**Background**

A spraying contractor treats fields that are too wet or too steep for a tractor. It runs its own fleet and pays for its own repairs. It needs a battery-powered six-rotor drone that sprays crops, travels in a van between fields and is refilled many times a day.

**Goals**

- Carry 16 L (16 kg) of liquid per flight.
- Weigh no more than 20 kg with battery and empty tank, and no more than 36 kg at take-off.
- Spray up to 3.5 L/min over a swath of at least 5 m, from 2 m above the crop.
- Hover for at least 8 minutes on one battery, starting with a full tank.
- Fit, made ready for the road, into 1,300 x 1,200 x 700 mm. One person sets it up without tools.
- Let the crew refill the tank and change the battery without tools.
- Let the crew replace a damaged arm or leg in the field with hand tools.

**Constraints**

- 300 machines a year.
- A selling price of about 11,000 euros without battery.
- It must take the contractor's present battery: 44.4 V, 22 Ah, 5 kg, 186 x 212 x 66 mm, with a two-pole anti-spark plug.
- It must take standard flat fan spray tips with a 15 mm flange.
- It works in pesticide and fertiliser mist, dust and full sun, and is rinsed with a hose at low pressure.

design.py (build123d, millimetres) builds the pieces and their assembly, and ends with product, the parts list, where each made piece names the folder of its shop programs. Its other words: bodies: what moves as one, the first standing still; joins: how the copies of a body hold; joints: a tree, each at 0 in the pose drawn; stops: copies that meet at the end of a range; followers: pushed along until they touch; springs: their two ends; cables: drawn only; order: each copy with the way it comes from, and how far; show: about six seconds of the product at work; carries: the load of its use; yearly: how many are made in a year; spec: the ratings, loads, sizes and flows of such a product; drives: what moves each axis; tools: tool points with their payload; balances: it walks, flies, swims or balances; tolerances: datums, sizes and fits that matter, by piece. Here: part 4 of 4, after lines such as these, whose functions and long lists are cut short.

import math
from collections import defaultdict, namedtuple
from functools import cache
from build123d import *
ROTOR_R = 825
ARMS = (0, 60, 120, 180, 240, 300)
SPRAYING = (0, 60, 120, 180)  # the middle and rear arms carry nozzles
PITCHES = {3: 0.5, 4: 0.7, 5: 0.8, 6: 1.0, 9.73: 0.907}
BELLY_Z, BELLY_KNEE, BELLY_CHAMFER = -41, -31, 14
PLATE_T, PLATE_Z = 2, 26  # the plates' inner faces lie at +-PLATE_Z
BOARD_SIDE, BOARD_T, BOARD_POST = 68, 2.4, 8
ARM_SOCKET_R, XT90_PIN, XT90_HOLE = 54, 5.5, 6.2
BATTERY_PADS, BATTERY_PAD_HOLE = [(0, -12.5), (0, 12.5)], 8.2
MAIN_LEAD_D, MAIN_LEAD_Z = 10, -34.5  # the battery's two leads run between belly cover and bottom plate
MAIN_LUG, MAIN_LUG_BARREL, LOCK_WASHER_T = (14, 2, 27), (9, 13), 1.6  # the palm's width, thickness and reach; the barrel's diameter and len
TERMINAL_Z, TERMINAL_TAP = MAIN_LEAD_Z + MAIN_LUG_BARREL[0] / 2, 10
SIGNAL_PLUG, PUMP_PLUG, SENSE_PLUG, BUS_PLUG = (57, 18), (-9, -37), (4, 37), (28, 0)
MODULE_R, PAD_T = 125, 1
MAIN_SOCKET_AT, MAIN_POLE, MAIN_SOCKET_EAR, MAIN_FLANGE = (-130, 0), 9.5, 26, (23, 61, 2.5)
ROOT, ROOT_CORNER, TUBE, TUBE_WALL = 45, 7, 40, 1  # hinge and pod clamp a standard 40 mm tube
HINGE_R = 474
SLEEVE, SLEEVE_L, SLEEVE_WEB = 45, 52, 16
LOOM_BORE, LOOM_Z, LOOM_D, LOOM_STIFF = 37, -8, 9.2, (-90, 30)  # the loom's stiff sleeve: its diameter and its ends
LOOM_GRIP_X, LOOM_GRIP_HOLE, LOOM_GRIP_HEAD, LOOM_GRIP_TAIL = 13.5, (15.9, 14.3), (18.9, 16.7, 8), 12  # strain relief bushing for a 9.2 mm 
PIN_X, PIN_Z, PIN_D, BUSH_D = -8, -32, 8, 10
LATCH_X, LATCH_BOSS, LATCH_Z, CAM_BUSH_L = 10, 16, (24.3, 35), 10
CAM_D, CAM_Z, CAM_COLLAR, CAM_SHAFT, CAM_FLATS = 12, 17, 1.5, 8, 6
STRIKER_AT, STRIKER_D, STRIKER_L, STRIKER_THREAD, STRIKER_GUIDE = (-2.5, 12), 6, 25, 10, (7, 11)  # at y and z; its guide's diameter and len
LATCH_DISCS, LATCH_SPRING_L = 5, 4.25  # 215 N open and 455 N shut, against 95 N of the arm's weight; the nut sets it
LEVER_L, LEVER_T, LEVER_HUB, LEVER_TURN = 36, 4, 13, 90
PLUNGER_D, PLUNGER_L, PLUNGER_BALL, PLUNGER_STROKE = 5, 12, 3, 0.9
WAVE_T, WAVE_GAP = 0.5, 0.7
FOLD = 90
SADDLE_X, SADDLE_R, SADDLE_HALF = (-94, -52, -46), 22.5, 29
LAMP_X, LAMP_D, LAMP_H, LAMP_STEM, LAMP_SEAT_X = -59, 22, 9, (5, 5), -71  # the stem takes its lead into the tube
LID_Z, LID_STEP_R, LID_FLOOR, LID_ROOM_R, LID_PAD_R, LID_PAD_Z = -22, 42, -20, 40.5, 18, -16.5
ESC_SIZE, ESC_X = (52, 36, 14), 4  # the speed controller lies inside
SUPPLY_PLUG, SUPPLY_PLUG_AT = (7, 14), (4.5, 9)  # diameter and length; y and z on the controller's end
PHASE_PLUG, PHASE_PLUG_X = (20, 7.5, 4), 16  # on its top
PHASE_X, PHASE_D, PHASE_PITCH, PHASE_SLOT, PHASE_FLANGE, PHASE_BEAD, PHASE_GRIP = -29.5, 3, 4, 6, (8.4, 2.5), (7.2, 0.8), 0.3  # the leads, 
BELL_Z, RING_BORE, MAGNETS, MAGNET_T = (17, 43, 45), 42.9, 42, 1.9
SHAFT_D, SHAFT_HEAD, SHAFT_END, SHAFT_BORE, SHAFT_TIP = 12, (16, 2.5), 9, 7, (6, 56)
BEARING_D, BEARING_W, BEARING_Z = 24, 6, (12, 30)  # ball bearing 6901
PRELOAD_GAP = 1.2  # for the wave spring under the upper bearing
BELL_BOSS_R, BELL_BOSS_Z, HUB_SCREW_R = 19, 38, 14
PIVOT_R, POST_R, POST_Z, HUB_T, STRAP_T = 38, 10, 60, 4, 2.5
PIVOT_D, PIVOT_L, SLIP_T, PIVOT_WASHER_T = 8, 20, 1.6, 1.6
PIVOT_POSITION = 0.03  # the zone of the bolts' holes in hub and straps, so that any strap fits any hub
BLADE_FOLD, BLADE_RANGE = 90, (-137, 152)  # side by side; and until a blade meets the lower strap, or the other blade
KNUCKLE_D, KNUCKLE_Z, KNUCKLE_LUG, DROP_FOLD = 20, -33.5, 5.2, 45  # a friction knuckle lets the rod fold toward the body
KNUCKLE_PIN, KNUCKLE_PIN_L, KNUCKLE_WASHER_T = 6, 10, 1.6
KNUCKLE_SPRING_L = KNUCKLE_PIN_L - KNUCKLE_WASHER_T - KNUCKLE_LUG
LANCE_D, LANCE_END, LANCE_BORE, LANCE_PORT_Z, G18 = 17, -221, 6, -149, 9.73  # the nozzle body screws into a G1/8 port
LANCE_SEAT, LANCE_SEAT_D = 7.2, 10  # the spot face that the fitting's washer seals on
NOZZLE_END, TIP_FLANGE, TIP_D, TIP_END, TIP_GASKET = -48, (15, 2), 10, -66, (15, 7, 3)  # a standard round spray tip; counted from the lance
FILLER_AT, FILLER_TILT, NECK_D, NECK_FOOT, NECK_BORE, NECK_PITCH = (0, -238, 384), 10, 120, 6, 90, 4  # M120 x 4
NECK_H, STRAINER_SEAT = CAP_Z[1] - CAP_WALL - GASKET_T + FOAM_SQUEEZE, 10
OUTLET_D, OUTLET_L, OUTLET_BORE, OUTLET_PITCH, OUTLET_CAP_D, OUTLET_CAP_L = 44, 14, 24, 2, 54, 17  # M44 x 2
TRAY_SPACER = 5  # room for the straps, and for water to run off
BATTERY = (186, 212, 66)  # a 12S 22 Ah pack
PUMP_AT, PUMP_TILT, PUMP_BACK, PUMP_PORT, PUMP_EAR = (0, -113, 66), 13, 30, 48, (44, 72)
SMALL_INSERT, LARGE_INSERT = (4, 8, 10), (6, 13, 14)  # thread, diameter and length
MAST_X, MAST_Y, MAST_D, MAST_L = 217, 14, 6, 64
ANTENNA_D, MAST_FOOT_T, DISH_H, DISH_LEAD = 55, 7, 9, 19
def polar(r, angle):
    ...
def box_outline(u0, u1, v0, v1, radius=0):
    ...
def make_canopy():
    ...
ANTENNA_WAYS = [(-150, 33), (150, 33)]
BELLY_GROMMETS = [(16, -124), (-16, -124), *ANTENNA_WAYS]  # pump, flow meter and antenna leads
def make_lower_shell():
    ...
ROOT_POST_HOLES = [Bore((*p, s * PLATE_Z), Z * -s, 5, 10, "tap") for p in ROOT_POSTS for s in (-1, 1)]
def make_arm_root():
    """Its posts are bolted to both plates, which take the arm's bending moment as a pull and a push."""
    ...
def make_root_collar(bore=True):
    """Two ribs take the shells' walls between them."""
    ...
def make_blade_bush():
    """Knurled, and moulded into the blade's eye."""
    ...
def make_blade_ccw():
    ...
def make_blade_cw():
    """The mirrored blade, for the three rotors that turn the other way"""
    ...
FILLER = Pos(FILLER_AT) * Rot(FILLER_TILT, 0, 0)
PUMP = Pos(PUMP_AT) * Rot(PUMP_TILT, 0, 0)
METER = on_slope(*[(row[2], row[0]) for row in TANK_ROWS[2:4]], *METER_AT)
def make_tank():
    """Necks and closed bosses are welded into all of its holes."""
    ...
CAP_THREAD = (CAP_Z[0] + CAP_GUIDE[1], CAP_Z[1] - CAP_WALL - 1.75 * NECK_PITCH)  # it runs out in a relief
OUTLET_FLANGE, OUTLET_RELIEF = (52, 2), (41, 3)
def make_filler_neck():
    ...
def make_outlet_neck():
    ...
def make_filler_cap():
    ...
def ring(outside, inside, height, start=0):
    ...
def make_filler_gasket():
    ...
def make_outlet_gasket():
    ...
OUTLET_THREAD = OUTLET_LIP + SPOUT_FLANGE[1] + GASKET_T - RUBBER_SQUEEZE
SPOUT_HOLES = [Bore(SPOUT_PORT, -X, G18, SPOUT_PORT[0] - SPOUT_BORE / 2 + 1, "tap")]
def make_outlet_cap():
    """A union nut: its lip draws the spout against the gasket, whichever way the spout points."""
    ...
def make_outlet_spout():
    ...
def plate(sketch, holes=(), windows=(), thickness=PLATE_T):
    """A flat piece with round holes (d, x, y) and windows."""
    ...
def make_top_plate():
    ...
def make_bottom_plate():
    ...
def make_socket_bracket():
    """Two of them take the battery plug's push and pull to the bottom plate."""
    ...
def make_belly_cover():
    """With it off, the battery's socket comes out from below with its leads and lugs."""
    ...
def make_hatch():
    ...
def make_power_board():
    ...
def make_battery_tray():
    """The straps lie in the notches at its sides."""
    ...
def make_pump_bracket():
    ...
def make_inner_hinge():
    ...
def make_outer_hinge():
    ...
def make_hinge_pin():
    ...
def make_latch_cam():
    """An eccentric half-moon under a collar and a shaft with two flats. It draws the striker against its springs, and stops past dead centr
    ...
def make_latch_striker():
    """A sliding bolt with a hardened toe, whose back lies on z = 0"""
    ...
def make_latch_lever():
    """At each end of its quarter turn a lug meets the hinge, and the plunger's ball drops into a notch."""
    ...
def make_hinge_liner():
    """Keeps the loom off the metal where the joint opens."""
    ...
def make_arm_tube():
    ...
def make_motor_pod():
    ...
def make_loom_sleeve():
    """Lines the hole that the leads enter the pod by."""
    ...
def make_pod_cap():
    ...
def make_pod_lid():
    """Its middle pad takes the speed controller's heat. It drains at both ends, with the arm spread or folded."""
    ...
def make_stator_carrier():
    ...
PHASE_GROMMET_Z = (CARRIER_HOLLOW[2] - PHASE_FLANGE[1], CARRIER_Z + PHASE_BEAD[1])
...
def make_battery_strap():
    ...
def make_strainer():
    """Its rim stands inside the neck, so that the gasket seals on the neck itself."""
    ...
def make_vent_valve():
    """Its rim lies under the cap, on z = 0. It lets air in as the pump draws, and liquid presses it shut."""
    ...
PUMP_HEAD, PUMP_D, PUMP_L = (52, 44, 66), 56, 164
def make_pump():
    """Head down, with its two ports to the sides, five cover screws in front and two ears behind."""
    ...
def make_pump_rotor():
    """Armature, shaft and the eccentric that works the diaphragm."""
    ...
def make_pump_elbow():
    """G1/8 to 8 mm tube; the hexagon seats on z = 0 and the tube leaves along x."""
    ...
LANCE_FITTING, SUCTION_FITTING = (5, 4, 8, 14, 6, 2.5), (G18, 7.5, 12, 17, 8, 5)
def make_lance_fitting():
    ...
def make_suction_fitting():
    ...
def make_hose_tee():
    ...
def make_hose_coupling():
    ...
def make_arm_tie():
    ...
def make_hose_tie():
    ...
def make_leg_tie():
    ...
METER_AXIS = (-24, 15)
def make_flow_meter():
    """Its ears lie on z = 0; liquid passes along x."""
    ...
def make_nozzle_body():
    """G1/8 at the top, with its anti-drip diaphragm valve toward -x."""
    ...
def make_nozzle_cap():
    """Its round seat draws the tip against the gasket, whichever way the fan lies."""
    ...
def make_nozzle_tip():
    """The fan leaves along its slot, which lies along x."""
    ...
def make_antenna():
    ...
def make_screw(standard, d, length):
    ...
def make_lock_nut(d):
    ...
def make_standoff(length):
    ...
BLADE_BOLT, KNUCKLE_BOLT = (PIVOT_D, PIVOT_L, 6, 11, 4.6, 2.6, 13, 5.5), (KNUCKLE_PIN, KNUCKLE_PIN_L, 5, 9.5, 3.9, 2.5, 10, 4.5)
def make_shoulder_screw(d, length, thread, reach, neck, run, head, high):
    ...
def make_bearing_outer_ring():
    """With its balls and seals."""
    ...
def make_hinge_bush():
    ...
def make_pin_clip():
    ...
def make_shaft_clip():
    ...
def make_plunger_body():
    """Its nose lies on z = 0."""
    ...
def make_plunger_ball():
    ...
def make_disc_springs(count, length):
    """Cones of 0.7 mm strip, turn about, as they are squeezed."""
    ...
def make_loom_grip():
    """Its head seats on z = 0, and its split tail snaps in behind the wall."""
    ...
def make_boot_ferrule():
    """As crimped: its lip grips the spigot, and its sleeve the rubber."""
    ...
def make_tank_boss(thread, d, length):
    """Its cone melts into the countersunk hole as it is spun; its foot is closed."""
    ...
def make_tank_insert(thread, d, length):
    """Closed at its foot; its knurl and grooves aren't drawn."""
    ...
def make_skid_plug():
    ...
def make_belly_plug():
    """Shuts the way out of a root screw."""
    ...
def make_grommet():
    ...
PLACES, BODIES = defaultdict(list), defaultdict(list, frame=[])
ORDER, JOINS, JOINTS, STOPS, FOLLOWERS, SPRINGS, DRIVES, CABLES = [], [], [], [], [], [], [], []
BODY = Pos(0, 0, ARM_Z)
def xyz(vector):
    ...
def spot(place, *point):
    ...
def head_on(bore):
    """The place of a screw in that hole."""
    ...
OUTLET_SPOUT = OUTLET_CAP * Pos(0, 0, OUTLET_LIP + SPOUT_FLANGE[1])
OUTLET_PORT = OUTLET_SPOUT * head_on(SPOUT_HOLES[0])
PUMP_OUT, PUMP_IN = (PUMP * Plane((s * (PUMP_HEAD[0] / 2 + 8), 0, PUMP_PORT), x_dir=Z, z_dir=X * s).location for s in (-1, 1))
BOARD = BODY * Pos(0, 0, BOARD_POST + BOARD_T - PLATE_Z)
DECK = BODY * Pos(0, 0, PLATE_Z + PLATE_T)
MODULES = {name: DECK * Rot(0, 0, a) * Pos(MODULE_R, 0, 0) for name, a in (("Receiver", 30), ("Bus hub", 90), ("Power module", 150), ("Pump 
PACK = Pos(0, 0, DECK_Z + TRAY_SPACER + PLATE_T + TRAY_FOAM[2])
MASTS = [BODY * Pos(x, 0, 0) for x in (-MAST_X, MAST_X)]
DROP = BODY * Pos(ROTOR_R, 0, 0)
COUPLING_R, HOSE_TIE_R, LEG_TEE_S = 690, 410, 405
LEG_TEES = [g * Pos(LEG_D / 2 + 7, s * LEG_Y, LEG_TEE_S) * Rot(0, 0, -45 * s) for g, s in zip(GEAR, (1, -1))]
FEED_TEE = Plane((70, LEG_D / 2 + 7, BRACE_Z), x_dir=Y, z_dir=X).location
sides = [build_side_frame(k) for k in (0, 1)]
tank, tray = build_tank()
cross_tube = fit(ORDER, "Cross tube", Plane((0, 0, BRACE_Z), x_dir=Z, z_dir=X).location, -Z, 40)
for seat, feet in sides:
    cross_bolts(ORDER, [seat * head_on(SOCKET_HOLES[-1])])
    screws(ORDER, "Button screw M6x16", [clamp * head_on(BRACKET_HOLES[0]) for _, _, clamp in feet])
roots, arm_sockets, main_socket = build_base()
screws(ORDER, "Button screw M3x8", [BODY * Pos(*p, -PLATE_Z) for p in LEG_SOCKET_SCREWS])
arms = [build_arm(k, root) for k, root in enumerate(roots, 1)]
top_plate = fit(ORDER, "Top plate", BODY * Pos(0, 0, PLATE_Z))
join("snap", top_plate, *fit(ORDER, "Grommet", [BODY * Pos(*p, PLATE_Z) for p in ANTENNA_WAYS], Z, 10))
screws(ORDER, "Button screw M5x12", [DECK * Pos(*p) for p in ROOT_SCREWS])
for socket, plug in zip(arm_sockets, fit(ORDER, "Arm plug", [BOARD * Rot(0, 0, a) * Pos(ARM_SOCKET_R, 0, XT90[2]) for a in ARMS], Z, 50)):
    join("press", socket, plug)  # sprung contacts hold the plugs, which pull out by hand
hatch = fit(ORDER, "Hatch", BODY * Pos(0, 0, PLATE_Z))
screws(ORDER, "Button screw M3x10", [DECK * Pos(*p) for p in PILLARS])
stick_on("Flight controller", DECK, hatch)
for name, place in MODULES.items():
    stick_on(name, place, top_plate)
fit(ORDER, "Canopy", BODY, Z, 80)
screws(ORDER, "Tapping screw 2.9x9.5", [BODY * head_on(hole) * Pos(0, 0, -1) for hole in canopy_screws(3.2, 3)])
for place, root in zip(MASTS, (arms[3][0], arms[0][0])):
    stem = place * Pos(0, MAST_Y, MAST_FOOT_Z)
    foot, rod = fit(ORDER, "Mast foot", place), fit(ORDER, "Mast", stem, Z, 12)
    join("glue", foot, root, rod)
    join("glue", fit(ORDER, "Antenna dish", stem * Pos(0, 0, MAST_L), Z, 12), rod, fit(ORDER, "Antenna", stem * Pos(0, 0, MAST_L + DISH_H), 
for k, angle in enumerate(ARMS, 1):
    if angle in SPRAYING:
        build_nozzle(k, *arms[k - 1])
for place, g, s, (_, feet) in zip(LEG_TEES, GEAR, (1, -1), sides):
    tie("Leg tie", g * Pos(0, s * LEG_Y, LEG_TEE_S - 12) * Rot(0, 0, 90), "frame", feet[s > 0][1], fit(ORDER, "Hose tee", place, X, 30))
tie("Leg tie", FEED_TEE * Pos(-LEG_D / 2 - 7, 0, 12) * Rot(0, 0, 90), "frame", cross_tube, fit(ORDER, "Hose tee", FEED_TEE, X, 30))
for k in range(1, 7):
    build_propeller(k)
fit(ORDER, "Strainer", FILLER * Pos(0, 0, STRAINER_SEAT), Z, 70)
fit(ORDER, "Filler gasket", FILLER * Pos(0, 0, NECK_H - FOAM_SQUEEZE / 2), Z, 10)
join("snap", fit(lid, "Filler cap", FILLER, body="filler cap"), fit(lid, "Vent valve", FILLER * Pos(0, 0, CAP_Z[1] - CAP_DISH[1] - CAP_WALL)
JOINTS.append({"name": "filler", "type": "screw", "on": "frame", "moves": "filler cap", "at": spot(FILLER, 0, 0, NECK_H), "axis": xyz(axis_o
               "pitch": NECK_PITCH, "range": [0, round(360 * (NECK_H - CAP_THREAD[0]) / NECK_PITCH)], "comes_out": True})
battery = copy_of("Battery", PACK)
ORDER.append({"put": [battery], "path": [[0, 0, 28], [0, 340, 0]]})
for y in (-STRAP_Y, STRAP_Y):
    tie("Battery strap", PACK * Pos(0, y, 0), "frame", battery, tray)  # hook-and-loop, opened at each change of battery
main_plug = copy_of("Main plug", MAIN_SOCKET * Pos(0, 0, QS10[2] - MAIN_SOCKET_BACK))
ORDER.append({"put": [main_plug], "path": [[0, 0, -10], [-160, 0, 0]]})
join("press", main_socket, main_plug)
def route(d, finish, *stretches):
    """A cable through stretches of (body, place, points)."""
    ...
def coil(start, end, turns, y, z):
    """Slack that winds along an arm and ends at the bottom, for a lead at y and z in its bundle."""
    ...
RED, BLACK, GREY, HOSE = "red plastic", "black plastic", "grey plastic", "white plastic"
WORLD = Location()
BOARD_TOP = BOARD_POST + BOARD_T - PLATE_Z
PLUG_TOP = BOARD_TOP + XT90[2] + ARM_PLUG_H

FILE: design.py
for k, angle in enumerate(ARMS, 1):
    arm, body = BODY * Rot(0, 0, angle), f"arm {k}"
    axis = arm * Pos(ROTOR_R, 0, 0)
    controller = axis * Pos(ESC_X, 0, LID_PAD_Z)
    # A stiff, glue-lined sleeve is shrunk on the loom over the joint, and gripped in the outer hinge. The fold draws 35 mm of it through the liner,
    # out of 60 mm of slack in the root
    inside, outside = (HINGE_R + x for x in LOOM_STIFF)
    fixed, gripped = (inside, HINGE_R - 2 * SLEEVE_WEB), (HINGE_R + LOOM_GRIP_X - LOOM_GRIP_HEAD[2], outside)
    route(LOOM_D, BLACK, ("frame", arm, [(x, 0, LOOM_Z) for x in fixed]), (body, arm, [(x, 0, LOOM_Z) for x in gripped]))
    end = -ESC_SIZE[0] / 2
    for d, finish, s, z in ((4.2, RED, -1, 0), (4.2, BLACK, 1, 0), (2.5, GREY, 0, 2.9)):
        pin, y = s * XT90_PIN, s * d / 2
        start = [(ARM_SOCKET_R, pin, PLUG_TOP), (ARM_SOCKET_R + 3, pin, PLUG_TOP + 9), (74, pin, 17)] if s else [(*SIGNAL_PLUG, BOARD_TOP + 7), (*SIGNAL_PLUG, BOARD_TOP + 12), (72, 13, 8)]
        plug = [(end - SUPPLY_PLUG[1] / 2, s * SUPPLY_PLUG_AT[0], SUPPLY_PLUG_AT[1])] if s else [(end - 12, 9, 13), (end - 4, 13, 8), (end + 4, 13, ESC_SIZE[2] / 2)]
        route(d, finish, ("frame", arm, [*start, *coil(110, inside - 24, 2.5, y, z), *((x, y, LOOM_Z + z) for x in fixed)]),
              (body, arm, [*((x, y, LOOM_Z + z) for x in gripped), *coil(outside + 24, 728, 2, y, z)]), (body, axis, [(-52, s * 3.6, 2 * z - 5), (-42, s * 3.6, 2 * z - 5.5)]), (body, controller, plug))
    route(2, BLACK, (body, axis, [(LAMP_X, 0, -SADDLE_R), (LAMP_X, 0, LAMP_STEM[1] - SADDLE_R + 2), (-52, 0, -8.6), (-42, 0, -8.8)]),
          (body, controller, [(end - 14, -12, 4), (end - 6, -13, 6), (end + 4, -13, ESC_SIZE[2] / 2)]))
    for n in (-1, 0, 1):
        top = LID_PAD_Z + ESC_SIZE[2] + PHASE_PLUG[2]
        loop = [(ESC_X + PHASE_PLUG_X, 6 * n, top), (ESC_X + PHASE_PLUG_X, 6 * n + 2, top + 6), *((*polar(25 - 3.5 * n, a), z) for a, z in ((50, 9), (95, 5), (140, 1 + 2 * n)))]
        route(PHASE_D, BLACK, (body, axis, [*loop, (PHASE_X + 1, n * PHASE_PITCH + 2, 4 + 2 * n), *((PHASE_X, n * PHASE_PITCH, z) for z in (PHASE_GROMMET_Z[0], BELL_Z[0]))]))
    if angle in SPRAYING:
        s = 0 if angle < 90 else 1
        tee, low = LEG_TEES[s], -TUBE / 2 - 7
        start = [(25, 0, 0), (38, 0, 2)] if angle in (0, 180) else [(0, 0, 22), (0, 0, 30)]
        lead_in = [(260, 0, -36)] if angle in (0, 180) else [(190, (-1, 1)[s] * 58, -52), (290, 0, -33)]
        route(8, HOSE, ("frame", tee, start), ("frame", arm, [*lead_in, (HOSE_TIE_R - 14, 0, -24.2), (HOSE_TIE_R, 0, -24.2), (HINGE_R + PIN_X, 0, -46)]),
              (body, arm, [(560, 0, -36), (COUPLING_R - 45, 0, low), (COUPLING_R - 19, 0, low)]))
        route(6, HOSE, (body, arm, [(COUPLING_R + 19, 0, low), (COUPLING_R + 32, 0, low - 2), (756, 0, -66)]),
              (f"lance {k}", axis, [(-56, 0, LANCE_PORT_Z + 28), (-34, 0, LANCE_PORT_Z + 2), (-LANCE_SEAT - 12, 0, LANCE_PORT_Z)]))

# Sump to pump, pump to flow meter, then to the three tees
route(8, HOSE, ("frame", OUTLET_PORT, [(0, 0, 15), (0, 0, 28)]), ("frame", OUTLET_SPOUT, [(88, -45, -5)]), ("frame", PUMP_IN, [(0, 0, 28), (0, 0, 15)]))
route(8, HOSE, ("frame", PUMP_OUT, [(22, 0, 29), (40, 0, 29), (66, 0, 8)]),
      ("frame", METER, [(52, METER_AXIS[0] - 16, METER_AXIS[1] + 10), (30, METER_AXIS[0], METER_AXIS[1] + 1), (21, METER_AXIS[0], METER_AXIS[1] + 1)]))
route(8, HOSE, ("frame", METER, [(-21, METER_AXIS[0], METER_AXIS[1] + 1), (-32, METER_AXIS[0], METER_AXIS[1] + 1)]),
      ("frame", WORLD, [(-146, -110, 212), (-128, -10, 192), (-70, 75, 148), (20, 90, 122)]), ("frame", FEED_TEE, [(40, 0, 0), (25, 0, 0)]))
for tee, s in zip(LEG_TEES, (1, -1)):
    middle = [(146, 60, 165)] if s > 0 else [(-20, 44, 112), (-128, 76, 180)]
    route(8, HOSE, ("frame", FEED_TEE, [(0, 0, 21 * s), (0, 0, 36 * s)]), ("frame", WORLD, [*middle, (s * 186, 96, 265), (s * 196, 82, 325)]), ("frame", tee, [(0, 0, -40), (0, 0, -21)]))

for finish, y, (_, pad) in zip((RED, BLACK), (-MAIN_POLE, MAIN_POLE), BATTERY_PADS):
    x, plug_end = MAIN_SOCKET_AT[0], BELLY_Z + MAIN_SOCKET_BACK - QS10[2] - MAIN_PLUG_H
    route(10, finish, ("frame", PACK, [(-BATTERY[0] / 2, y, 48), (-BATTERY[0] / 2 - 4, y, 48)]), ("frame", BODY, [(x, y, plug_end - 4), (x, y, plug_end)]))
    bow = [(x + 2, y), (x + 12, y), (-75, 1.25 * pad), (-MAIN_LUG[2] - 8, pad), (-MAIN_LUG[2], pad)]
    route(MAIN_LEAD_D, finish, ("frame", BODY, [(*p, MAIN_LEAD_Z) for p in bow]))


def port(name, y, reach=0):
    """A point 10 mm out from a module's socket, then one at it; with a reach, the other way round."""
    size = {"Receiver": RECEIVER_SIZE, "Bus hub": HUB_SIZE, "Power module": PMU_SIZE, "Pump driver": PUMP_DRIVER_SIZE, "Radio": RADIO_SIZE}[name]
    x = -size[0] / 2 + (0 if name == "Pump driver" else 4)
    return [("frame", MODULES[name], [(x - r, y, PAD_T + size[2] / 2)]) for r in ((10, 0) if reach == 0 else (0, 10))]


def controller_port(side, y):
    return "frame", DECK, [(side * (FC_SIZE[0] / 2 + r), y, PAD_T + FC_SIZE[2] / 2) for r in (-4, 8)]


route(3, BLACK, controller_port(1, 5), *port("Receiver", 0))
route(3, BLACK, controller_port(1, -5), *port("Radio", 0))
route(3, BLACK, controller_port(1, 16), ("frame", DECK, [(52, 42, 9)]), *port("Bus hub", -7))
route(3, BLACK, controller_port(-1, 5), *port("Power module", 12))
route(2.5, GREY, controller_port(-1, -16), ("frame", DECK, [(-52, -44, 10)]), *port("Pump driver", -14))
route(4, GREY, controller_port(1, -16), ("frame", DECK, [(52, -34, 12), (30, -48, 14), (18, -48, -2)]), ("frame", BOARD, [(BUS_PLUG[0], -18, 30), (*BUS_PLUG, 14), (*BUS_PLUG, 7)]))
for finish, v in ((RED, 0), (BLACK, 5)):
    route(2.5, finish, ("frame", BOARD, [(PUMP_PLUG[0] + v, PUMP_PLUG[1], 10), (PUMP_PLUG[0] + v, PUMP_PLUG[1], 20)]),
          ("frame", DECK, [(v - 6, -48, -1), (v - 4, -66, 14)]), *port("Pump driver", v - 3))
    route(2, finish, ("frame", BOARD, [(SENSE_PLUG[0] + v, SENSE_PLUG[1], 10), (SENSE_PLUG[0] + v, SENSE_PLUG[1], 20)]),
          ("frame", DECK, [(v - 14, 48, -1), (-38, 52 + v, 14)]), *port("Power module", -11 - v / 2))
    u = v / 2 - 1.25
    route(2.4, BLACK, ("frame", MODULES["Pump driver"], [(PUMP_DRIVER_SIZE[0] / 2, 16 + u, 10), (PUMP_DRIVER_SIZE[0] / 2 + 6, 16 + u, 9)]),
          ("frame", BODY, [(16 + u, -160, 20), (16 + u, -130, -18), (BELLY_GROMMETS[0][0] + u, BELLY_GROMMETS[0][1], BELLY_Z + 4), (BELLY_GROMMETS[0][0] + u, BELLY_GROMMETS[0][1], BELLY_Z - 4)]),
          ("frame", WORLD, [(50 + u, -138, 420), (70 + u, -156, 362), (70 + u, -156, 280)]), ("frame", PUMP, [(46, u, PUMP_L - 12), (PUMP_D / 2 - 1, u, PUMP_L - 16)]))
route(2.5, BLACK, *port("Bus hub", 7, 1), ("frame", DECK, [(-62, 52, 16), (-76, -40, 12), (-42, -140, 10)]),
      ("frame", BODY, [(-26, -160, 18), (-16, -130, -18), (*BELLY_GROMMETS[1], BELLY_Z + 4), (*BELLY_GROMMETS[1], BELLY_Z - 4)]),
      ("frame", WORLD, [(-50, -138, 420), (-70, -156, 362), (-72, -156, 285)]), ("frame", METER, [(0, -2, 16), (0, METER_AXIS[0] + 12, 18)]))
for mast, (x, y), s in zip(MASTS, ANTENNA_WAYS, (1, -1)):
    top = MAST_FOOT_Z + MAST_L + DISH_H
    route(3, BLACK, ("frame", mast, [(0, MAST_Y + DISH_LEAD, top), (0, MAST_Y + DISH_LEAD, top - 10), (s * 16, 34, 10), (s * 32, 33, -48)]),
          ("frame", BODY, [(x - s * 14, y, BELLY_Z - 17), (x, y, BELLY_Z - 3), (x, y, -PLATE_Z), (x, y, PLATE_Z), (x, y, 32),
                           (x + s * 12, y - 4, 42), (x + s * 62, 14, 44), (-s * 58, 72, 50)]), *port("Bus hub", s * 20))


# ---------------------------------------------------------------- the list of pieces
def thread(male, d, pitch, start, end):
    return {"male": male, "d": d, "pitch": pitch, "from": list(start), "to": list(end)}


def tapped(bores):
    return [thread(False, b.d, PITCHES[b.d], xyz(Vector(b.at)), xyz(Vector(b.at) + b.way * b.depth)) for b in bores if b.kind == "tap"]


def made(name, material, finish, **more):
    return name, {"folder": name.lower().replace(" ", "_"), "material": material, "finish": finish, **more}


def bought(name, what, material=None, finish=None, grams=None, **more):
    given = {"material": material, "finish": finish, "grams": grams}
    return name, {"bought": what, **{key: value for key, value in given.items() if value}, **more}


ALLOY, CAST_ALLOY, NYLON, STAINLESS = "aluminium 6061-T6", "aluminium A356", "PA6-GF30", "stainless steel 303"
BRASS, HARD_ALLOY, HARD_STAINLESS = "brass C360", "aluminium 7075-T6", "stainless steel 420"  # the last as quenched and tempered bar
ANODISED, NATURAL = "black anodised", "#ececee plastic"
# Machine screws go in with medium thread locker; fittings seal with their washers on flat faces
SCREWS = {"Cap screw": ("ISO4762", ["M3x8", "M3x12", "M3x30", "M3x35", "M4x14"]),
          "Button screw": ("ISO7380", ["M3x5", "M3x6", "M3x8", "M3x10", "M4x10", "M5x12", "M6x12", "M6x16"]),
          "Tapping screw": ("TAPPING", ["2.9x9.5"])}
MOTOR, PUMP_UNIT = "frameless brushless outrunner motor 8120, 100 KV, 44.4 V 3000 W", "diaphragm pump with DC motor 12 V 60 W, 4 L/min, 6.8 bar"
PLUNGER, BOSS = "ball plunger M5 x 12, slot, stainless steel, 6 to 12 N", "closed spin-weld boss, HDPE, with a moulded-in blind brass insert M{}"

PIECES = dict([
    made("Canopy", "ASA", "#c8141f plastic"),
    *[made(name, "ASA", "#c8141f plastic") for name in ("Lower shell", "Belly cover")],
    *[made(name, ALLOY, ANODISED) for name in ("Top plate", "Bottom plate", "Hatch", "Battery tray", "Brace plate", "Arm tube", "Cross tube")],
    *[made(name, ALLOY, ANODISED) for name in ("Mast foot", "Antenna dish", "Inner hinge", "Outer hinge", "Latch lever", "Motor pod", "Pod cap", "Pod lid", "Stator carrier", "Rotor cap",
                                              "Hub strap", "Drop mount", "Drop knuckle", "Lance", "Tube socket", "Skid tee", "Leg saddle", "Tank bracket", "Pump bracket", "Socket bracket")],
    *[made(name, HARD_ALLOY, ANODISED) for name in ("Leg", "Skid", "Propeller hub", "Mast")],
    made("Blade bush", BRASS, "brass"),
    made("Rotor shaft", STAINLESS, "stainless steel"),
    *[made(name, HARD_STAINLESS, "stainless steel") for name in ("Hinge pin", "Latch cam")],
    made("Latch striker", HARD_STAINLESS, "stainless steel", threads=[thread(True, STRIKER_D, PITCHES[STRIKER_D], (0, 0, STRIKER_L - STRIKER_THREAD), (0, 0, STRIKER_L))]),
    made("Arm root", CAST_ALLOY, "#222224 paint", threads=tapped(ROOT_POST_HOLES)),
    *[made(name, NYLON, "#29292b plastic") for name in ("Blade CCW", "Blade CW")],
    *[made(name, "rubber EPDM", "black rubber") for name in ("Root collar", "Drop boot", "Loom sleeve", "Hinge liner", "Phase grommet", "Outlet gasket")],
    *[made(name, "foam", "black rubber") for name in ("Skid foam", "Leg seal", "Filler gasket")],  # closed-cell EPDM
    made("Tank", "HDPE", NATURAL),
    made("Filler neck", "HDPE", NATURAL, threads=[thread(True, NECK_D, NECK_PITCH, (0, 0, NECK_FOOT), (0, 0, NECK_H))]),
    made("Outlet neck", "HDPE", NATURAL, threads=[thread(True, OUTLET_D, OUTLET_PITCH, (0, 0, -OUTLET_L), (0, 0, -OUTLET_FLANGE[1] - OUTLET_RELIEF[1]))]),
    made("Filler cap", "PP", "#a2a826 plastic", threads=[thread(False, NECK_D, NECK_PITCH, (0, 0, CAP_THREAD[0]), (0, 0, CAP_THREAD[1]))]),
    made("Outlet cap", "acetal (POM)", "#a2a826 plastic", threads=[thread(False, OUTLET_D, OUTLET_PITCH, (0, 0, OUTLET_THREAD), (0, 0, OUTLET_CAP_L))]),
    made("Outlet spout", "acetal (POM)", "#a2a826 plastic", threads=tapped(SPOUT_HOLES)),
    made("Power board", "FR4", "black"),
    bought("Stator", MOTOR, "copper", "copper", 310),
    bought("Magnet ring", MOTOR, "steel", "black paint", 150),
    bought("Bearing outer ring", "BEARING 6901"),
    bought("Bearing inner ring", "BEARING 6901"),
    bought("Speed controller", "field-oriented speed controller 12S 80 A, potted, with a 12 V lamp output", "aluminium", "#303033 plastic", 65),
    *[bought(f"{colour} lamp", f"LED position lamp 12 V 1 W, {colour.lower()}, 22 mm dome, potted, with two-core lead and plug", "PC", finish, 4)
      for colour, finish in (("Green", "#3f7a48 plastic"), ("White", "#c9ccce plastic"))],
    bought("Supply plug", "single-pole 5.5 mm bullet plug in a sleeve, 120 A, pin for plus and bush for minus", "brass", BLACK, 2.5),
    bought("Phase plug", "MR60 keyed plug, 3 poles, 30 A, 65 A for 30 s", "PA6", "#e0a010 plastic", 4),
    bought("Flight controller", "spraying flight controller 5 V 2 W with inertial sensors and barometer", "aluminium", "#2c2e33 plastic", 87),
    bought("Power module", "power module 60 V in, 5 V 3 A and 12 V 2 A out, with voltage sensing", "ABS", BLACK, 35),
    bought("Bus hub", "CAN bus hub, 12 V in, 5 V out", "ABS", BLACK, 40),
    bought("Radio", "telemetry radio 12 V 4 W with fan", "aluminium", BLACK, 60),
    bought("Receiver", "remote control receiver 5 V", "ABS", BLACK, 15),
    bought("Pump driver", "step-down pump controller 15-60 V in, 12 V 6 A out", "ABS", BLACK, 72),
    bought("Adhesive pad", "double-sided foam pad 25 x 30 x 1", "foam", "grey", 0.4),
    bought("Antenna", "satellite receiver with antenna and magnetic compass, 53 mm, CAN, 5 V", "ABS", "white plastic", 28),
    bought("Arm socket", "XT90 board socket, 90 A", "PA6", "#e0a010 plastic", 7),
    bought("Arm plug", "XT90 plug, 90 A", "PA6", "#e0a010 plastic", 7),
    bought("Main socket", "QS10 anti-spark battery socket, 2 poles with right-angle cups, in a panel holder, 200 A, 400 A for 30 s", "PA6", "#b9770e plastic", 38),
    bought("Main plug", "QS10 anti-spark battery plug, 2 poles, 200 A, 400 A for 30 s", "PA6", "#b9770e plastic", 32),
    bought("Board terminal", "solder-in board terminal, tapped M6, tinned copper, 250 A, 400 A for 30 s", "copper", "tin", 17, threads=[thread(False, 6, PITCHES[6], (0, 0, 0), (0, 0, TERMINAL_TAP))]),
    bought("Main lug", "bare ring terminal 25 mm2, M6", "copper, tinned", "tin", 6.8),
    bought("Lock washer M6", "spring lock washer M6, DIN 127 B, 6.1 x 11.8 x 1.6", "spring steel", "zinc steel", 0.9),
    bought("Lead guard", "self-adhesive insulating EPDM strip 40 x 1, 80 long", "rubber EPDM", "black rubber", 3.7),
    bought("Battery", "lithium polymer battery pack 12S 44.4 V 22 Ah with protection board and thermistor", "lithium polymer", "#38393c plastic", 5000),
    bought("Tray foam", "self-adhesive non-slip EPDM foam strip 40 x 2, 180 long", "foam", "black rubber", 3),
    bought("Battery strap", "hook-and-loop strap 20 x 600", "fabric", "black fabric", 9),
    bought("Pump", PUMP_UNIT, "PA6", "#202022 plastic", 270, threads=[thread(False, G18, 0.907, (s * 34, 0, PUMP_PORT), (s * 26, 0, PUMP_PORT)) for s in (-1, 1)]),
    bought("Pump rotor", PUMP_UNIT, "steel", "steel", 130),
    bought("Pump elbow", "long push-in elbow G1/8, 8 mm tube, 10 bar", "PBT", "#1c2c52 plastic", 18, threads=[thread(True, G18, 0.907, (0, 0, 0), (0, 0, -6))]),
    *[bought(name, f"push-on fitting {size} with union nut and sealing washer, black nickel, 10 bar", "brass", "black", grams, threads=[thread(True, d, PITCHES[d], (0, 0, 0), (0, 0, -length))])
      for name, size, grams, (d, length, *_) in (("Suction fitting", "G1/8, 8 x 6 tube,", 13, SUCTION_FITTING), ("Lance fitting", "M5, 6 x 4 tube,", 5, LANCE_FITTING))],
    bought("Hose tee", "push-in tee, 8 mm tube, 10 bar", "PBT", "#1c2230 plastic", 11),
    bought("Hose coupling", "push-in reducer, 8 to 6 mm tube, 10 bar", "PBT", "#1c2230 plastic", 7),
    bought("Flow meter", "turbine flow meter 0.3-6 L/min, 5 V, push-in 8 mm", "acetal", "#1c2230 plastic", 30),
    bought("Nozzle body", "spray nozzle body G1/8 with strainer and anti-drip valve", "PP", "#202022 plastic", 24, threads=[thread(True, G18, 0.907, (0, 0, 0), (0, 0, 7))]),
    bought("Nozzle cap", "bayonet cap with a round seat, for spray tips with a 15 mm flange", "acetal", "#1f9a3c plastic", 8),
    bought("Nozzle tip", "flat fan spray tip 110-025, flange 15, 1 L/min at 3 bar", "acetal", "#1f9a3c plastic", 1.4),
    bought("Nozzle gasket", "seat gasket for a bayonet cap, 15 x 7 x 3, FKM", "rubber FKM", "black rubber", 0.7),
    bought("Vent valve", "umbrella check valve 14 mm, FKM, for a 2.5 mm hole in a 3 mm wall, opens at 10 mbar", "rubber FKM", "black rubber", 0.3),
    bought("Strainer", "filler strainer basket 90 mm", "PP", "white plastic", 28),
    *[bought(f"Tank boss M{m}", BOSS.format(m), "HDPE", NATURAL, grams) for m, grams in ((4, 1.2), (6, 2.4))],
    *[bought(f"Tank insert M{m}", BOSS.format(m), "brass", "brass", grams, threads=[thread(False, m, PITCHES[m], (0, 0, 0), (0, 0, 1.5 - length))])
      for (m, _, length), grams in ((SMALL_INSERT, 3.2), (LARGE_INSERT, 12))],
    bought("Tray spacer", "aluminium round spacer M4 x 5, plain, outside 8", "aluminium", "aluminium", 0.5),
    *[bought(name, f"black nylon hose tie, {length} mm", "PA6", BLACK, 0.8) for name, length in (("Arm tie", 200), ("Hose tie", 200), ("Leg tie", 140))],
    bought("Grommet", "split rubber grommet for a 10 mm hole, 10 x 7, 2 mm panel", "rubber", "black rubber", 0.6),
    bought("Belly plug", "closed rubber grommet for an 11 mm hole, 2 mm panel", "rubber", "black rubber", 0.7),
    bought("Loom grip", "strain relief bushing, hole 15.9 x 14.3, round cord 9.2", "PA6", BLACK, 3),
    bought("Cam bush", "wrapped composite bush 8 x 10 x 10", "steel", "tin", 2),
    bought("Skid plug", "tube end plug or cap, plug for tube dia. 20 x 1-2", "polyethylene", BLACK, 1.5),

    bought("Hinge bush", "flanged plain bush 8 x 10 x 7.5, flange 15, plastic", "filled pa6 with solid lubricant", "dark grey plastic", 0.45),
    *[bought(name, f"shoulder screw {d} x {length}, M{m}, ISO 7379, 12.9", "alloy steel 12.9", "blackened steel", grams, threads=[thread(True, m, PITCHES[m], (0, 0, -run), (0, 0, -reach))])
      for name, grams, (d, length, m, reach, _, run, *_) in (("Blade bolt", 15.1, BLADE_BOLT), ("Knuckle bolt", 5.9, KNUCKLE_BOLT))],
    bought("Plunger body", PLUNGER, "stainless steel", "blackened steel", 1.4, threads=[thread(True, PLUNGER_D, PITCHES[PLUNGER_D], (0, 0, -PLUNGER_L), (0, 0, 0))]),
    bought("Plunger ball", PLUNGER, "hardened stainless steel", "stainless steel", 0.11),
    bought("Knuckle washer", "nylon washer M6, 6.4 x 12 x 1.6", "PA6", BLACK, 0.15),
    bought("Knuckle spring", "stack of four disc springs DIN 2093 A, 12.5 x 6.2 x 0.7, free height 4, 590 N at 3.2", "stainless spring steel", "blackened steel", 2, flexible=True),
    bought("Latch spring", "stack of five disc springs DIN 2093 A, 12.5 x 6.2 x 0.7, free height 5, 455 N at 4.25", "stainless spring steel", "stainless steel", 2.5, flexible=True),
    bought("Boot ferrule", "crimp ferrule for 22 mm hose, 14 long, wall 0.6, black anodised", "aluminium", ANODISED, 1.9),
    bought("Bearing spring", "wave spring washer for bearing 6901, 23.6 x 19.6 x 0.3, free height 2.1, 35 N at 1.2", "stainless spring steel", "stainless steel", 0.3, flexible=True),
    bought("Slip washer", "ptfe washer M8, 8.4 x 16 x 1.6", "PTFE", "dark grey plastic", 0.5),
    bought("Blade spring", "light wave spring washer 8.4 x 16 x 0.2, free height 1.5, 40 N/mm, drawn flat", "stainless spring steel", "stainless steel", 0.3, flexible=True),
    bought("Lever washer", "large or penny washer ISO7093 M3, 9 x 0.8, zinc steel", "steel", "blackened steel", 0.35),
    bought("Shaft clip", "shaft circlip DIN 471 12 x 1, groove 11.5 x 1.1", "spring steel", "blackened spring steel", 0.5),
    bought("Board post", "brass board pillar M3, 8 long, tapped through", "brass", "brass", 1.4, threads=[thread(False, 3, 0.5, (0, 0, 0), (0, 0, BOARD_POST))]),
    bought("Hatch pillar", "hexagon standoff M3 x 52, female-female, aluminium", "aluminium", "aluminium", 3,
           threads=[thread(False, 3, 0.5, (0, 0, z), (0, 0, z + 12)) for z in (0, 2 * PLATE_Z - 12)]),
    bought("Wave washer", "DIN137 M8"),
    bought("Pin clip", "DIN6799 6"),
    bought("Washer M8", "ISO7089 M8 stainless"),
    *[bought(f"Lock nut M{d}", f"ISO10511 M{d} stainless") for d in (3, 4, 6)],
    *[bought(f"{kind} {size}", f"{standard} {size} A2", finish="stainless steel") for kind, (standard, sizes) in SCREWS.items() for size in sizes],
])


def copies(piece, shape):
    return [place * shape for place in PLACES[piece]]


if __name__ == "__main__":
    assembly = Compound(children=[
        *copies("Canopy", make_canopy()),  # Canopy
        *copies("Lower shell", make_lower_shell()),  # Lower shell
        *copies("Belly cover", make_belly_cover()),  # Belly cover
        *copies("Top plate", make_top_plate()),  # Top plate
        *copies("Bottom plate", make_bottom_plate()),  # Bottom plate
        *copies("Hatch", make_hatch()),  # Hatch
        *copies("Battery tray", make_battery_tray()),  # Battery tray
        *copies("Brace plate", make_brace_plate()),  # Brace plate
        *copies("Arm tube", make_arm_tube()),  # Arm tube
        *copies("Leg", make_leg()),  # Leg
        *copies("Skid", make_skid()),  # Skid
        *copies("Cross tube", make_cross_tube()),  # Cross tube
        *copies("Mast foot", make_mast_foot()),  # Mast foot
        *copies("Antenna dish", make_antenna_dish()),  # Antenna dish
        *copies("Inner hinge", make_inner_hinge()),  # Inner hinge
        *copies("Outer hinge", make_outer_hinge()),  # Outer hinge
        *copies("Latch lever", make_latch_lever()),  # Latch lever
        *copies("Motor pod", make_motor_pod()),  # Motor pod
        *copies("Pod cap", make_pod_cap()),  # Pod cap
        *copies("Pod lid", make_pod_lid()),  # Pod lid
        *copies("Stator carrier", make_stator_carrier()),  # Stator carrier
        *copies("Rotor cap", make_rotor_cap()),  # Rotor cap
        *copies("Propeller hub", make_propeller_hub()),  # Propeller hub
        *copies("Hub strap", make_hub_strap()),  # Hub strap
        *copies("Drop mount", make_drop_mount()),  # Drop mount
        *copies("Drop knuckle", make_drop_knuckle()),  # Drop knuckle
        *copies("Lance", make_lance()),  # Lance
        *copies("Tube socket", make_tube_socket()),  # Tube socket
        *copies("Skid tee", make_skid_tee()),  # Skid tee
        *copies("Leg saddle", make_leg_saddle()),  # Leg saddle
        *copies("Tank bracket", make_tank_bracket()),  # Tank bracket
        *copies("Pump bracket", make_pump_bracket()),  # Pump bracket
        *copies("Socket bracket", make_socket_bracket()),  # Socket bracket
        *copies("Mast", make_mast()),  # Mast
        *copies("Rotor shaft", make_rotor_shaft()),  # Rotor shaft
        *copies("Hinge pin", make_hinge_pin()),  # Hinge pin
        *copies("Latch cam", make_latch_cam()),  # Latch cam
        *copies("Latch striker", make_latch_striker()),  # Latch striker
        *copies("Arm root", make_arm_root()),  # Arm root
        *copies("Blade CCW", make_blade_ccw()),  # Blade CCW
        *copies("Blade CW", make_blade_cw()),  # Blade CW
        *copies("Blade bush", make_blade_bush()),  # Blade bush
        *copies("Root collar", make_root_collar()),  # Root collar
        *copies("Drop boot", make_drop_boot()),  # Drop boot
        *copies("Loom sleeve", make_loom_sleeve()),  # Loom sleeve
        *copies("Hinge liner", make_hinge_liner()),  # Hinge liner
        *copies("Phase grommet", make_phase_grommet()),  # Phase grommet
        *copies("Outlet gasket", make_outlet_gasket()),  # Outlet gasket
        *copies("Skid foam", make_skid_foam()),  # Skid foam
        *copies("Leg seal", make_leg_seal()),  # Leg seal
        *copies("Filler gasket", make_filler_gasket()),  # Filler gasket
        *copies("Tank", make_tank()),  # Tank
        *copies("Filler neck", make_filler_neck()),  # Filler neck
        *copies("Outlet neck", make_outlet_neck()),  # Outlet neck
        *copies("Filler cap", make_filler_cap()),  # Filler cap
        *copies("Outlet cap", make_outlet_cap()),  # Outlet cap
        *copies("Outlet spout", make_outlet_spout()),  # Outlet spout
        *copies("Power board", make_power_board()),  # Power board
        *copies("Stator", make_stator()),  # Stator
        *copies("Magnet ring", make_magnet_ring()),  # Magnet ring
        *copies("Bearing outer ring", make_bearing_outer_ring()),  # Bearing outer ring
        *copies("Bearing inner ring", ring(15.8, SHAFT_D, BEARING_W)),  # Bearing inner ring
        *copies("Speed controller", make_speed_controller()),  # Speed controller
        *copies("Green lamp", make_lamp()),  # Green lamp
        *copies("White lamp", make_lamp()),  # White lamp
        *copies("Supply plug", make_supply_plug()),  # Supply plug
        *copies("Phase plug", make_phase_plug()),  # Phase plug
        *copies("Bearing spring", ring(23.6, 19.6, PRELOAD_GAP)),  # Bearing spring
        *copies("Flight controller", make_flight_controller()),  # Flight controller
        *copies("Power module", make_power_module()),  # Power module
        *copies("Bus hub", make_bus_hub()),  # Bus hub
        *copies("Radio", make_radio()),  # Radio
        *copies("Receiver", make_receiver()),  # Receiver
        *copies("Pump driver", make_pump_driver()),  # Pump driver
        *copies("Adhesive pad", plate(box_outline(-12.5, 12.5, -15, 15), thickness=PAD_T)),  # Adhesive pad
        *copies("Antenna", make_antenna()),  # Antenna
        *copies("Arm socket", make_arm_socket()),  # Arm socket
        *copies("Arm plug", make_arm_plug()),  # Arm plug
        *copies("Main socket", make_main_socket()),  # Main socket
        *copies("Main plug", make_main_plug()),  # Main plug
        *copies("Board terminal", make_board_terminal()),  # Board terminal
        *copies("Main lug", make_main_lug()),  # Main lug
        *copies("Lock washer M6", ring(11.8, 6.1, LOCK_WASHER_T)),  # Lock washer M6
        *copies("Lead guard", make_lead_guard()),  # Lead guard
        *copies("Battery", make_battery()),  # Battery
        *copies("Tray foam", make_tray_foam()),  # Tray foam
        *copies("Battery strap", make_battery_strap()),  # Battery strap
        *copies("Pump", make_pump()),  # Pump
        *copies("Pump rotor", make_pump_rotor()),  # Pump rotor
        *copies("Pump elbow", make_pump_elbow()),  # Pump elbow
        *copies("Suction fitting", make_suction_fitting()),  # Suction fitting
        *copies("Lance fitting", make_lance_fitting()),  # Lance fitting
        *copies("Hose tee", make_hose_tee()),  # Hose tee
        *copies("Hose coupling", make_hose_coupling()),  # Hose coupling
        *copies("Flow meter", make_flow_meter()),  # Flow meter
        *copies("Nozzle body", make_nozzle_body()),  # Nozzle body
        *copies("Nozzle cap", make_nozzle_cap()),  # Nozzle cap
        *copies("Nozzle tip", make_nozzle_tip()),  # Nozzle tip
        *copies("Nozzle gasket", ring(*TIP_GASKET)),  # Nozzle gasket
        *copies("Vent valve", make_vent_valve()),  # Vent valve
        *copies("Strainer", make_strainer()),  # Strainer
        *copies("Tank boss M4", make_tank_boss(*SMALL_INSERT)),  # Tank boss M4
        *copies("Tank boss M6", make_tank_boss(*LARGE_INSERT)),  # Tank boss M6
        *copies("Tank insert M4", make_tank_insert(*SMALL_INSERT)),  # Tank insert M4
        *copies("Tank insert M6", make_tank_insert(*LARGE_INSERT)),  # Tank insert M6
        *copies("Tray spacer", ring(8, 4.2, TRAY_SPACER)),  # Tray spacer
        *copies("Arm tie", make_arm_tie()),  # Arm tie
        *copies("Hose tie", make_hose_tie()),  # Hose tie
        *copies("Leg tie", make_leg_tie()),  # Leg tie
        *copies("Grommet", make_grommet()),  # Grommet
        *copies("Belly plug", make_belly_plug()),  # Belly plug
        *copies("Loom grip", make_loom_grip()),  # Loom grip
        *copies("Cam bush", ring(BUSH_D, CAM_SHAFT, CAM_BUSH_L)),  # Cam bush
        *copies("Skid plug", make_skid_plug()),  # Skid plug
        *copies("Hinge bush", make_hinge_bush()),  # Hinge bush
        *copies("Blade bolt", make_shoulder_screw(*BLADE_BOLT)),  # Blade bolt
        *copies("Washer M8", ring(16, 8.4, PIVOT_WASHER_T)),  # Washer M8
        *copies("Knuckle bolt", make_shoulder_screw(*KNUCKLE_BOLT)),  # Knuckle bolt
        *copies("Knuckle washer", ring(12, 6.4, KNUCKLE_WASHER_T)),  # Knuckle washer
        *copies("Knuckle spring", make_disc_springs(4, KNUCKLE_SPRING_L)),  # Knuckle spring
        *copies("Latch spring", make_disc_springs(LATCH_DISCS, LATCH_SPRING_L)),  # Latch spring
        *copies("Boot ferrule", make_boot_ferrule()),  # Boot ferrule
        *copies("Slip washer", ring(16, 8.4, SLIP_T)),  # Slip washer
        *copies("Blade spring", ring(16, 8.4, WAVE_T)),  # Blade spring
        *copies("Lever washer", ring(9, 3.2, 0.8)),  # Lever washer
        *copies("Shaft clip", make_shaft_clip()),  # Shaft clip
        *copies("Board post", make_standoff(BOARD_POST)),  # Board post
        *copies("Hatch pillar", make_standoff(2 * PLATE_Z)),  # Hatch pillar
        *copies("Wave washer", ring(16, 8.4, WAVE_T)),  # Wave washer
        *copies("Pin clip", make_pin_clip()),  # Pin clip
        *copies("Plunger body", make_plunger_body()),  # Plunger body
        *copies("Plunger ball", make_plunger_ball()),  # Plunger ball
        *copies("Lock nut M3", make_lock_nut(3)),  # Lock nut M3
        *copies("Lock nut M4", make_lock_nut(4)),  # Lock nut M4
        *copies("Lock nut M6", make_lock_nut(6)),  # Lock nut M6
        *copies("Cap screw M3x8", make_screw("ISO4762", 3, 8)),  # Cap screw M3x8
        *copies("Cap screw M3x12", make_screw("ISO4762", 3, 12)),  # Cap screw M3x12
        *copies("Cap screw M3x30", make_screw("ISO4762", 3, 30)),  # Cap screw M3x30
        *copies("Cap screw M3x35", make_screw("ISO4762", 3, 35)),  # Cap screw M3x35
        *copies("Cap screw M4x14", make_screw("ISO4762", 4, 14)),  # Cap screw M4x14
        *copies("Button screw M3x5", make_screw("ISO7380", 3, 5)),  # Button screw M3x5
        *copies("Button screw M3x6", make_screw("ISO7380", 3, 6)),  # Button screw M3x6
        *copies("Button screw M3x8", make_screw("ISO7380", 3, 8)),  # Button screw M3x8
        *copies("Button screw M3x10", make_screw("ISO7380", 3, 10)),  # Button screw M3x10
        *copies("Button screw M4x10", make_screw("ISO7380", 4, 10)),  # Button screw M4x10
        *copies("Button screw M5x12", make_screw("ISO7380", 5, 12)),  # Button screw M5x12
        *copies("Button screw M6x12", make_screw("ISO7380", 6, 12)),  # Button screw M6x12
        *copies("Button screw M6x16", make_screw("ISO7380", 6, 16)),  # Button screw M6x16
        *copies("Tapping screw 2.9x9.5", make_screw("TAPPING", 2.9, 9.5)),  # Tapping screw 2.9x9.5
    ])


def each(joint, value, arms=range(1, 7)):
    return {joint.format(k): value for k in arms}


def spin(degrees):
    return {**each("rotor {}", degrees), "pump": degrees}


product = {
    "name": "Six-rotor 16 L crop spraying drone",
    "yearly": 300,
    "pieces": PIECES,
    "bodies": dict(BODIES),
    "joins": JOINS,
    "joints": JOINTS,
    "stops": STOPS,
    "followers": FOLLOWERS,
    "springs": SPRINGS,
    "drives": DRIVES,
    "tools": [{"on": tank, "at": [0, 0, 270], "payload_kg": 16}],
    "balances": True,
    "tolerances": {
        "Propeller hub": {"general": "ISO 2768-mK", "datums": [[0, BELL_BOSS_R - 2, BELL_Z[2]], [0, SHAFT_HEAD[0] / 2, BELL_Z[2] + HUB_T / 2], [PIVOT_R, PIVOT_D / 2, POST_Z - 1]],
                          "features": [{"at": [x, PIVOT_D / 2, POST_Z - 1], "size": "H8", "position": PIVOT_POSITION} for x, _ in PIVOTS]},
        "Hub strap": {"general": "ISO 2768-mK", "datums": [[0, POST_R - 2, 0], *([x, PIVOT_D / 2, STRAP_T / 2] for x, _ in PIVOTS)],
                      "features": [{"at": [x, PIVOT_D / 2, STRAP_T / 2], "size": "H7", "position": PIVOT_POSITION} for x, _ in PIVOTS]},
    },
    # Rails. 44.4 V, 115 A in hover and 380 A for seconds at full thrust: battery, 4 AWG pair, anti-spark plug (the isolator), 25 mm2 silicone pair, bolted lugs, power board.
    #   Each motor, 63 A at most: 90 A board socket, 12 AWG silicone pair, two plugs on its 80 A controller in the pod, phase plug, three leads;
    #   a signal lead runs beside the pair. The controller feeds the pod's lamp, 12 V and 0.1 A.
    # 12 V, 6 A: board, 4 A fuse, pump driver, pump. 5 V, 3 A and 12 V, 2 A: board, 3 A fuse, power module, flight controller, and from there
    #   receiver, radio with its fan, and bus hub; the hub feeds the flow meter and both antennas, whose compasses give the heading.
    # The flight controller commands the six controllers through the board's signal plugs, and the pump driver directly.
    # There is no stop button: the pilot disarms by radio. The white runs are hoses, listed with the cables
    "cables": CABLES,
    "order": ORDER,
    "show": [
        {"move": spin(1800), "seconds": 3, "steady": True},
        {"move": {**each("blade {}a", BLADE_FOLD), **each("blade {}b", -BLADE_FOLD), **each("latch {}", LEVER_TURN), **each("drop {}", DROP_FOLD, range(1, 5))}, "seconds": 1},
        {"move": each("fold {}", FOLD), "seconds": 1.2},
        {"move": each("fold {}", 0), "seconds": 1},
        {"move": {**each("blade {}a", 0), **each("blade {}b", 0), **each("latch {}", 0), **each("drop {}", 0, range(1, 5))}, "seconds": 0.8},
    ],
    # Liquid and battery at full thrust, 2.5 g
    "carries": [{"on": [tank], "newtons": 400}, {"on": [battery], "newtons": 125}],
    "spec": {"grams": 20000, "volts": 44.4, "watts": 5100, "loads": [{"on": "Propeller hub-1", "newtons": 155, "way": [0, 0, 1]}],
             "flows": [{"of": "water", "bar": 0.03, "in": spot(FILLER, 0, 0, NECK_H - 5), "out": spot(OUTLET_PORT, 0, 0, 12), "bore": 4.5},
                       {"of": "water", "bar": 6.8, "in": spot(DROP * head_on(LANCE_HOLES[-1]), 0, 0, 10), "out": spot(DROP, 0, 0, LANCE_END - 55), "bore": 2.4}]},
}
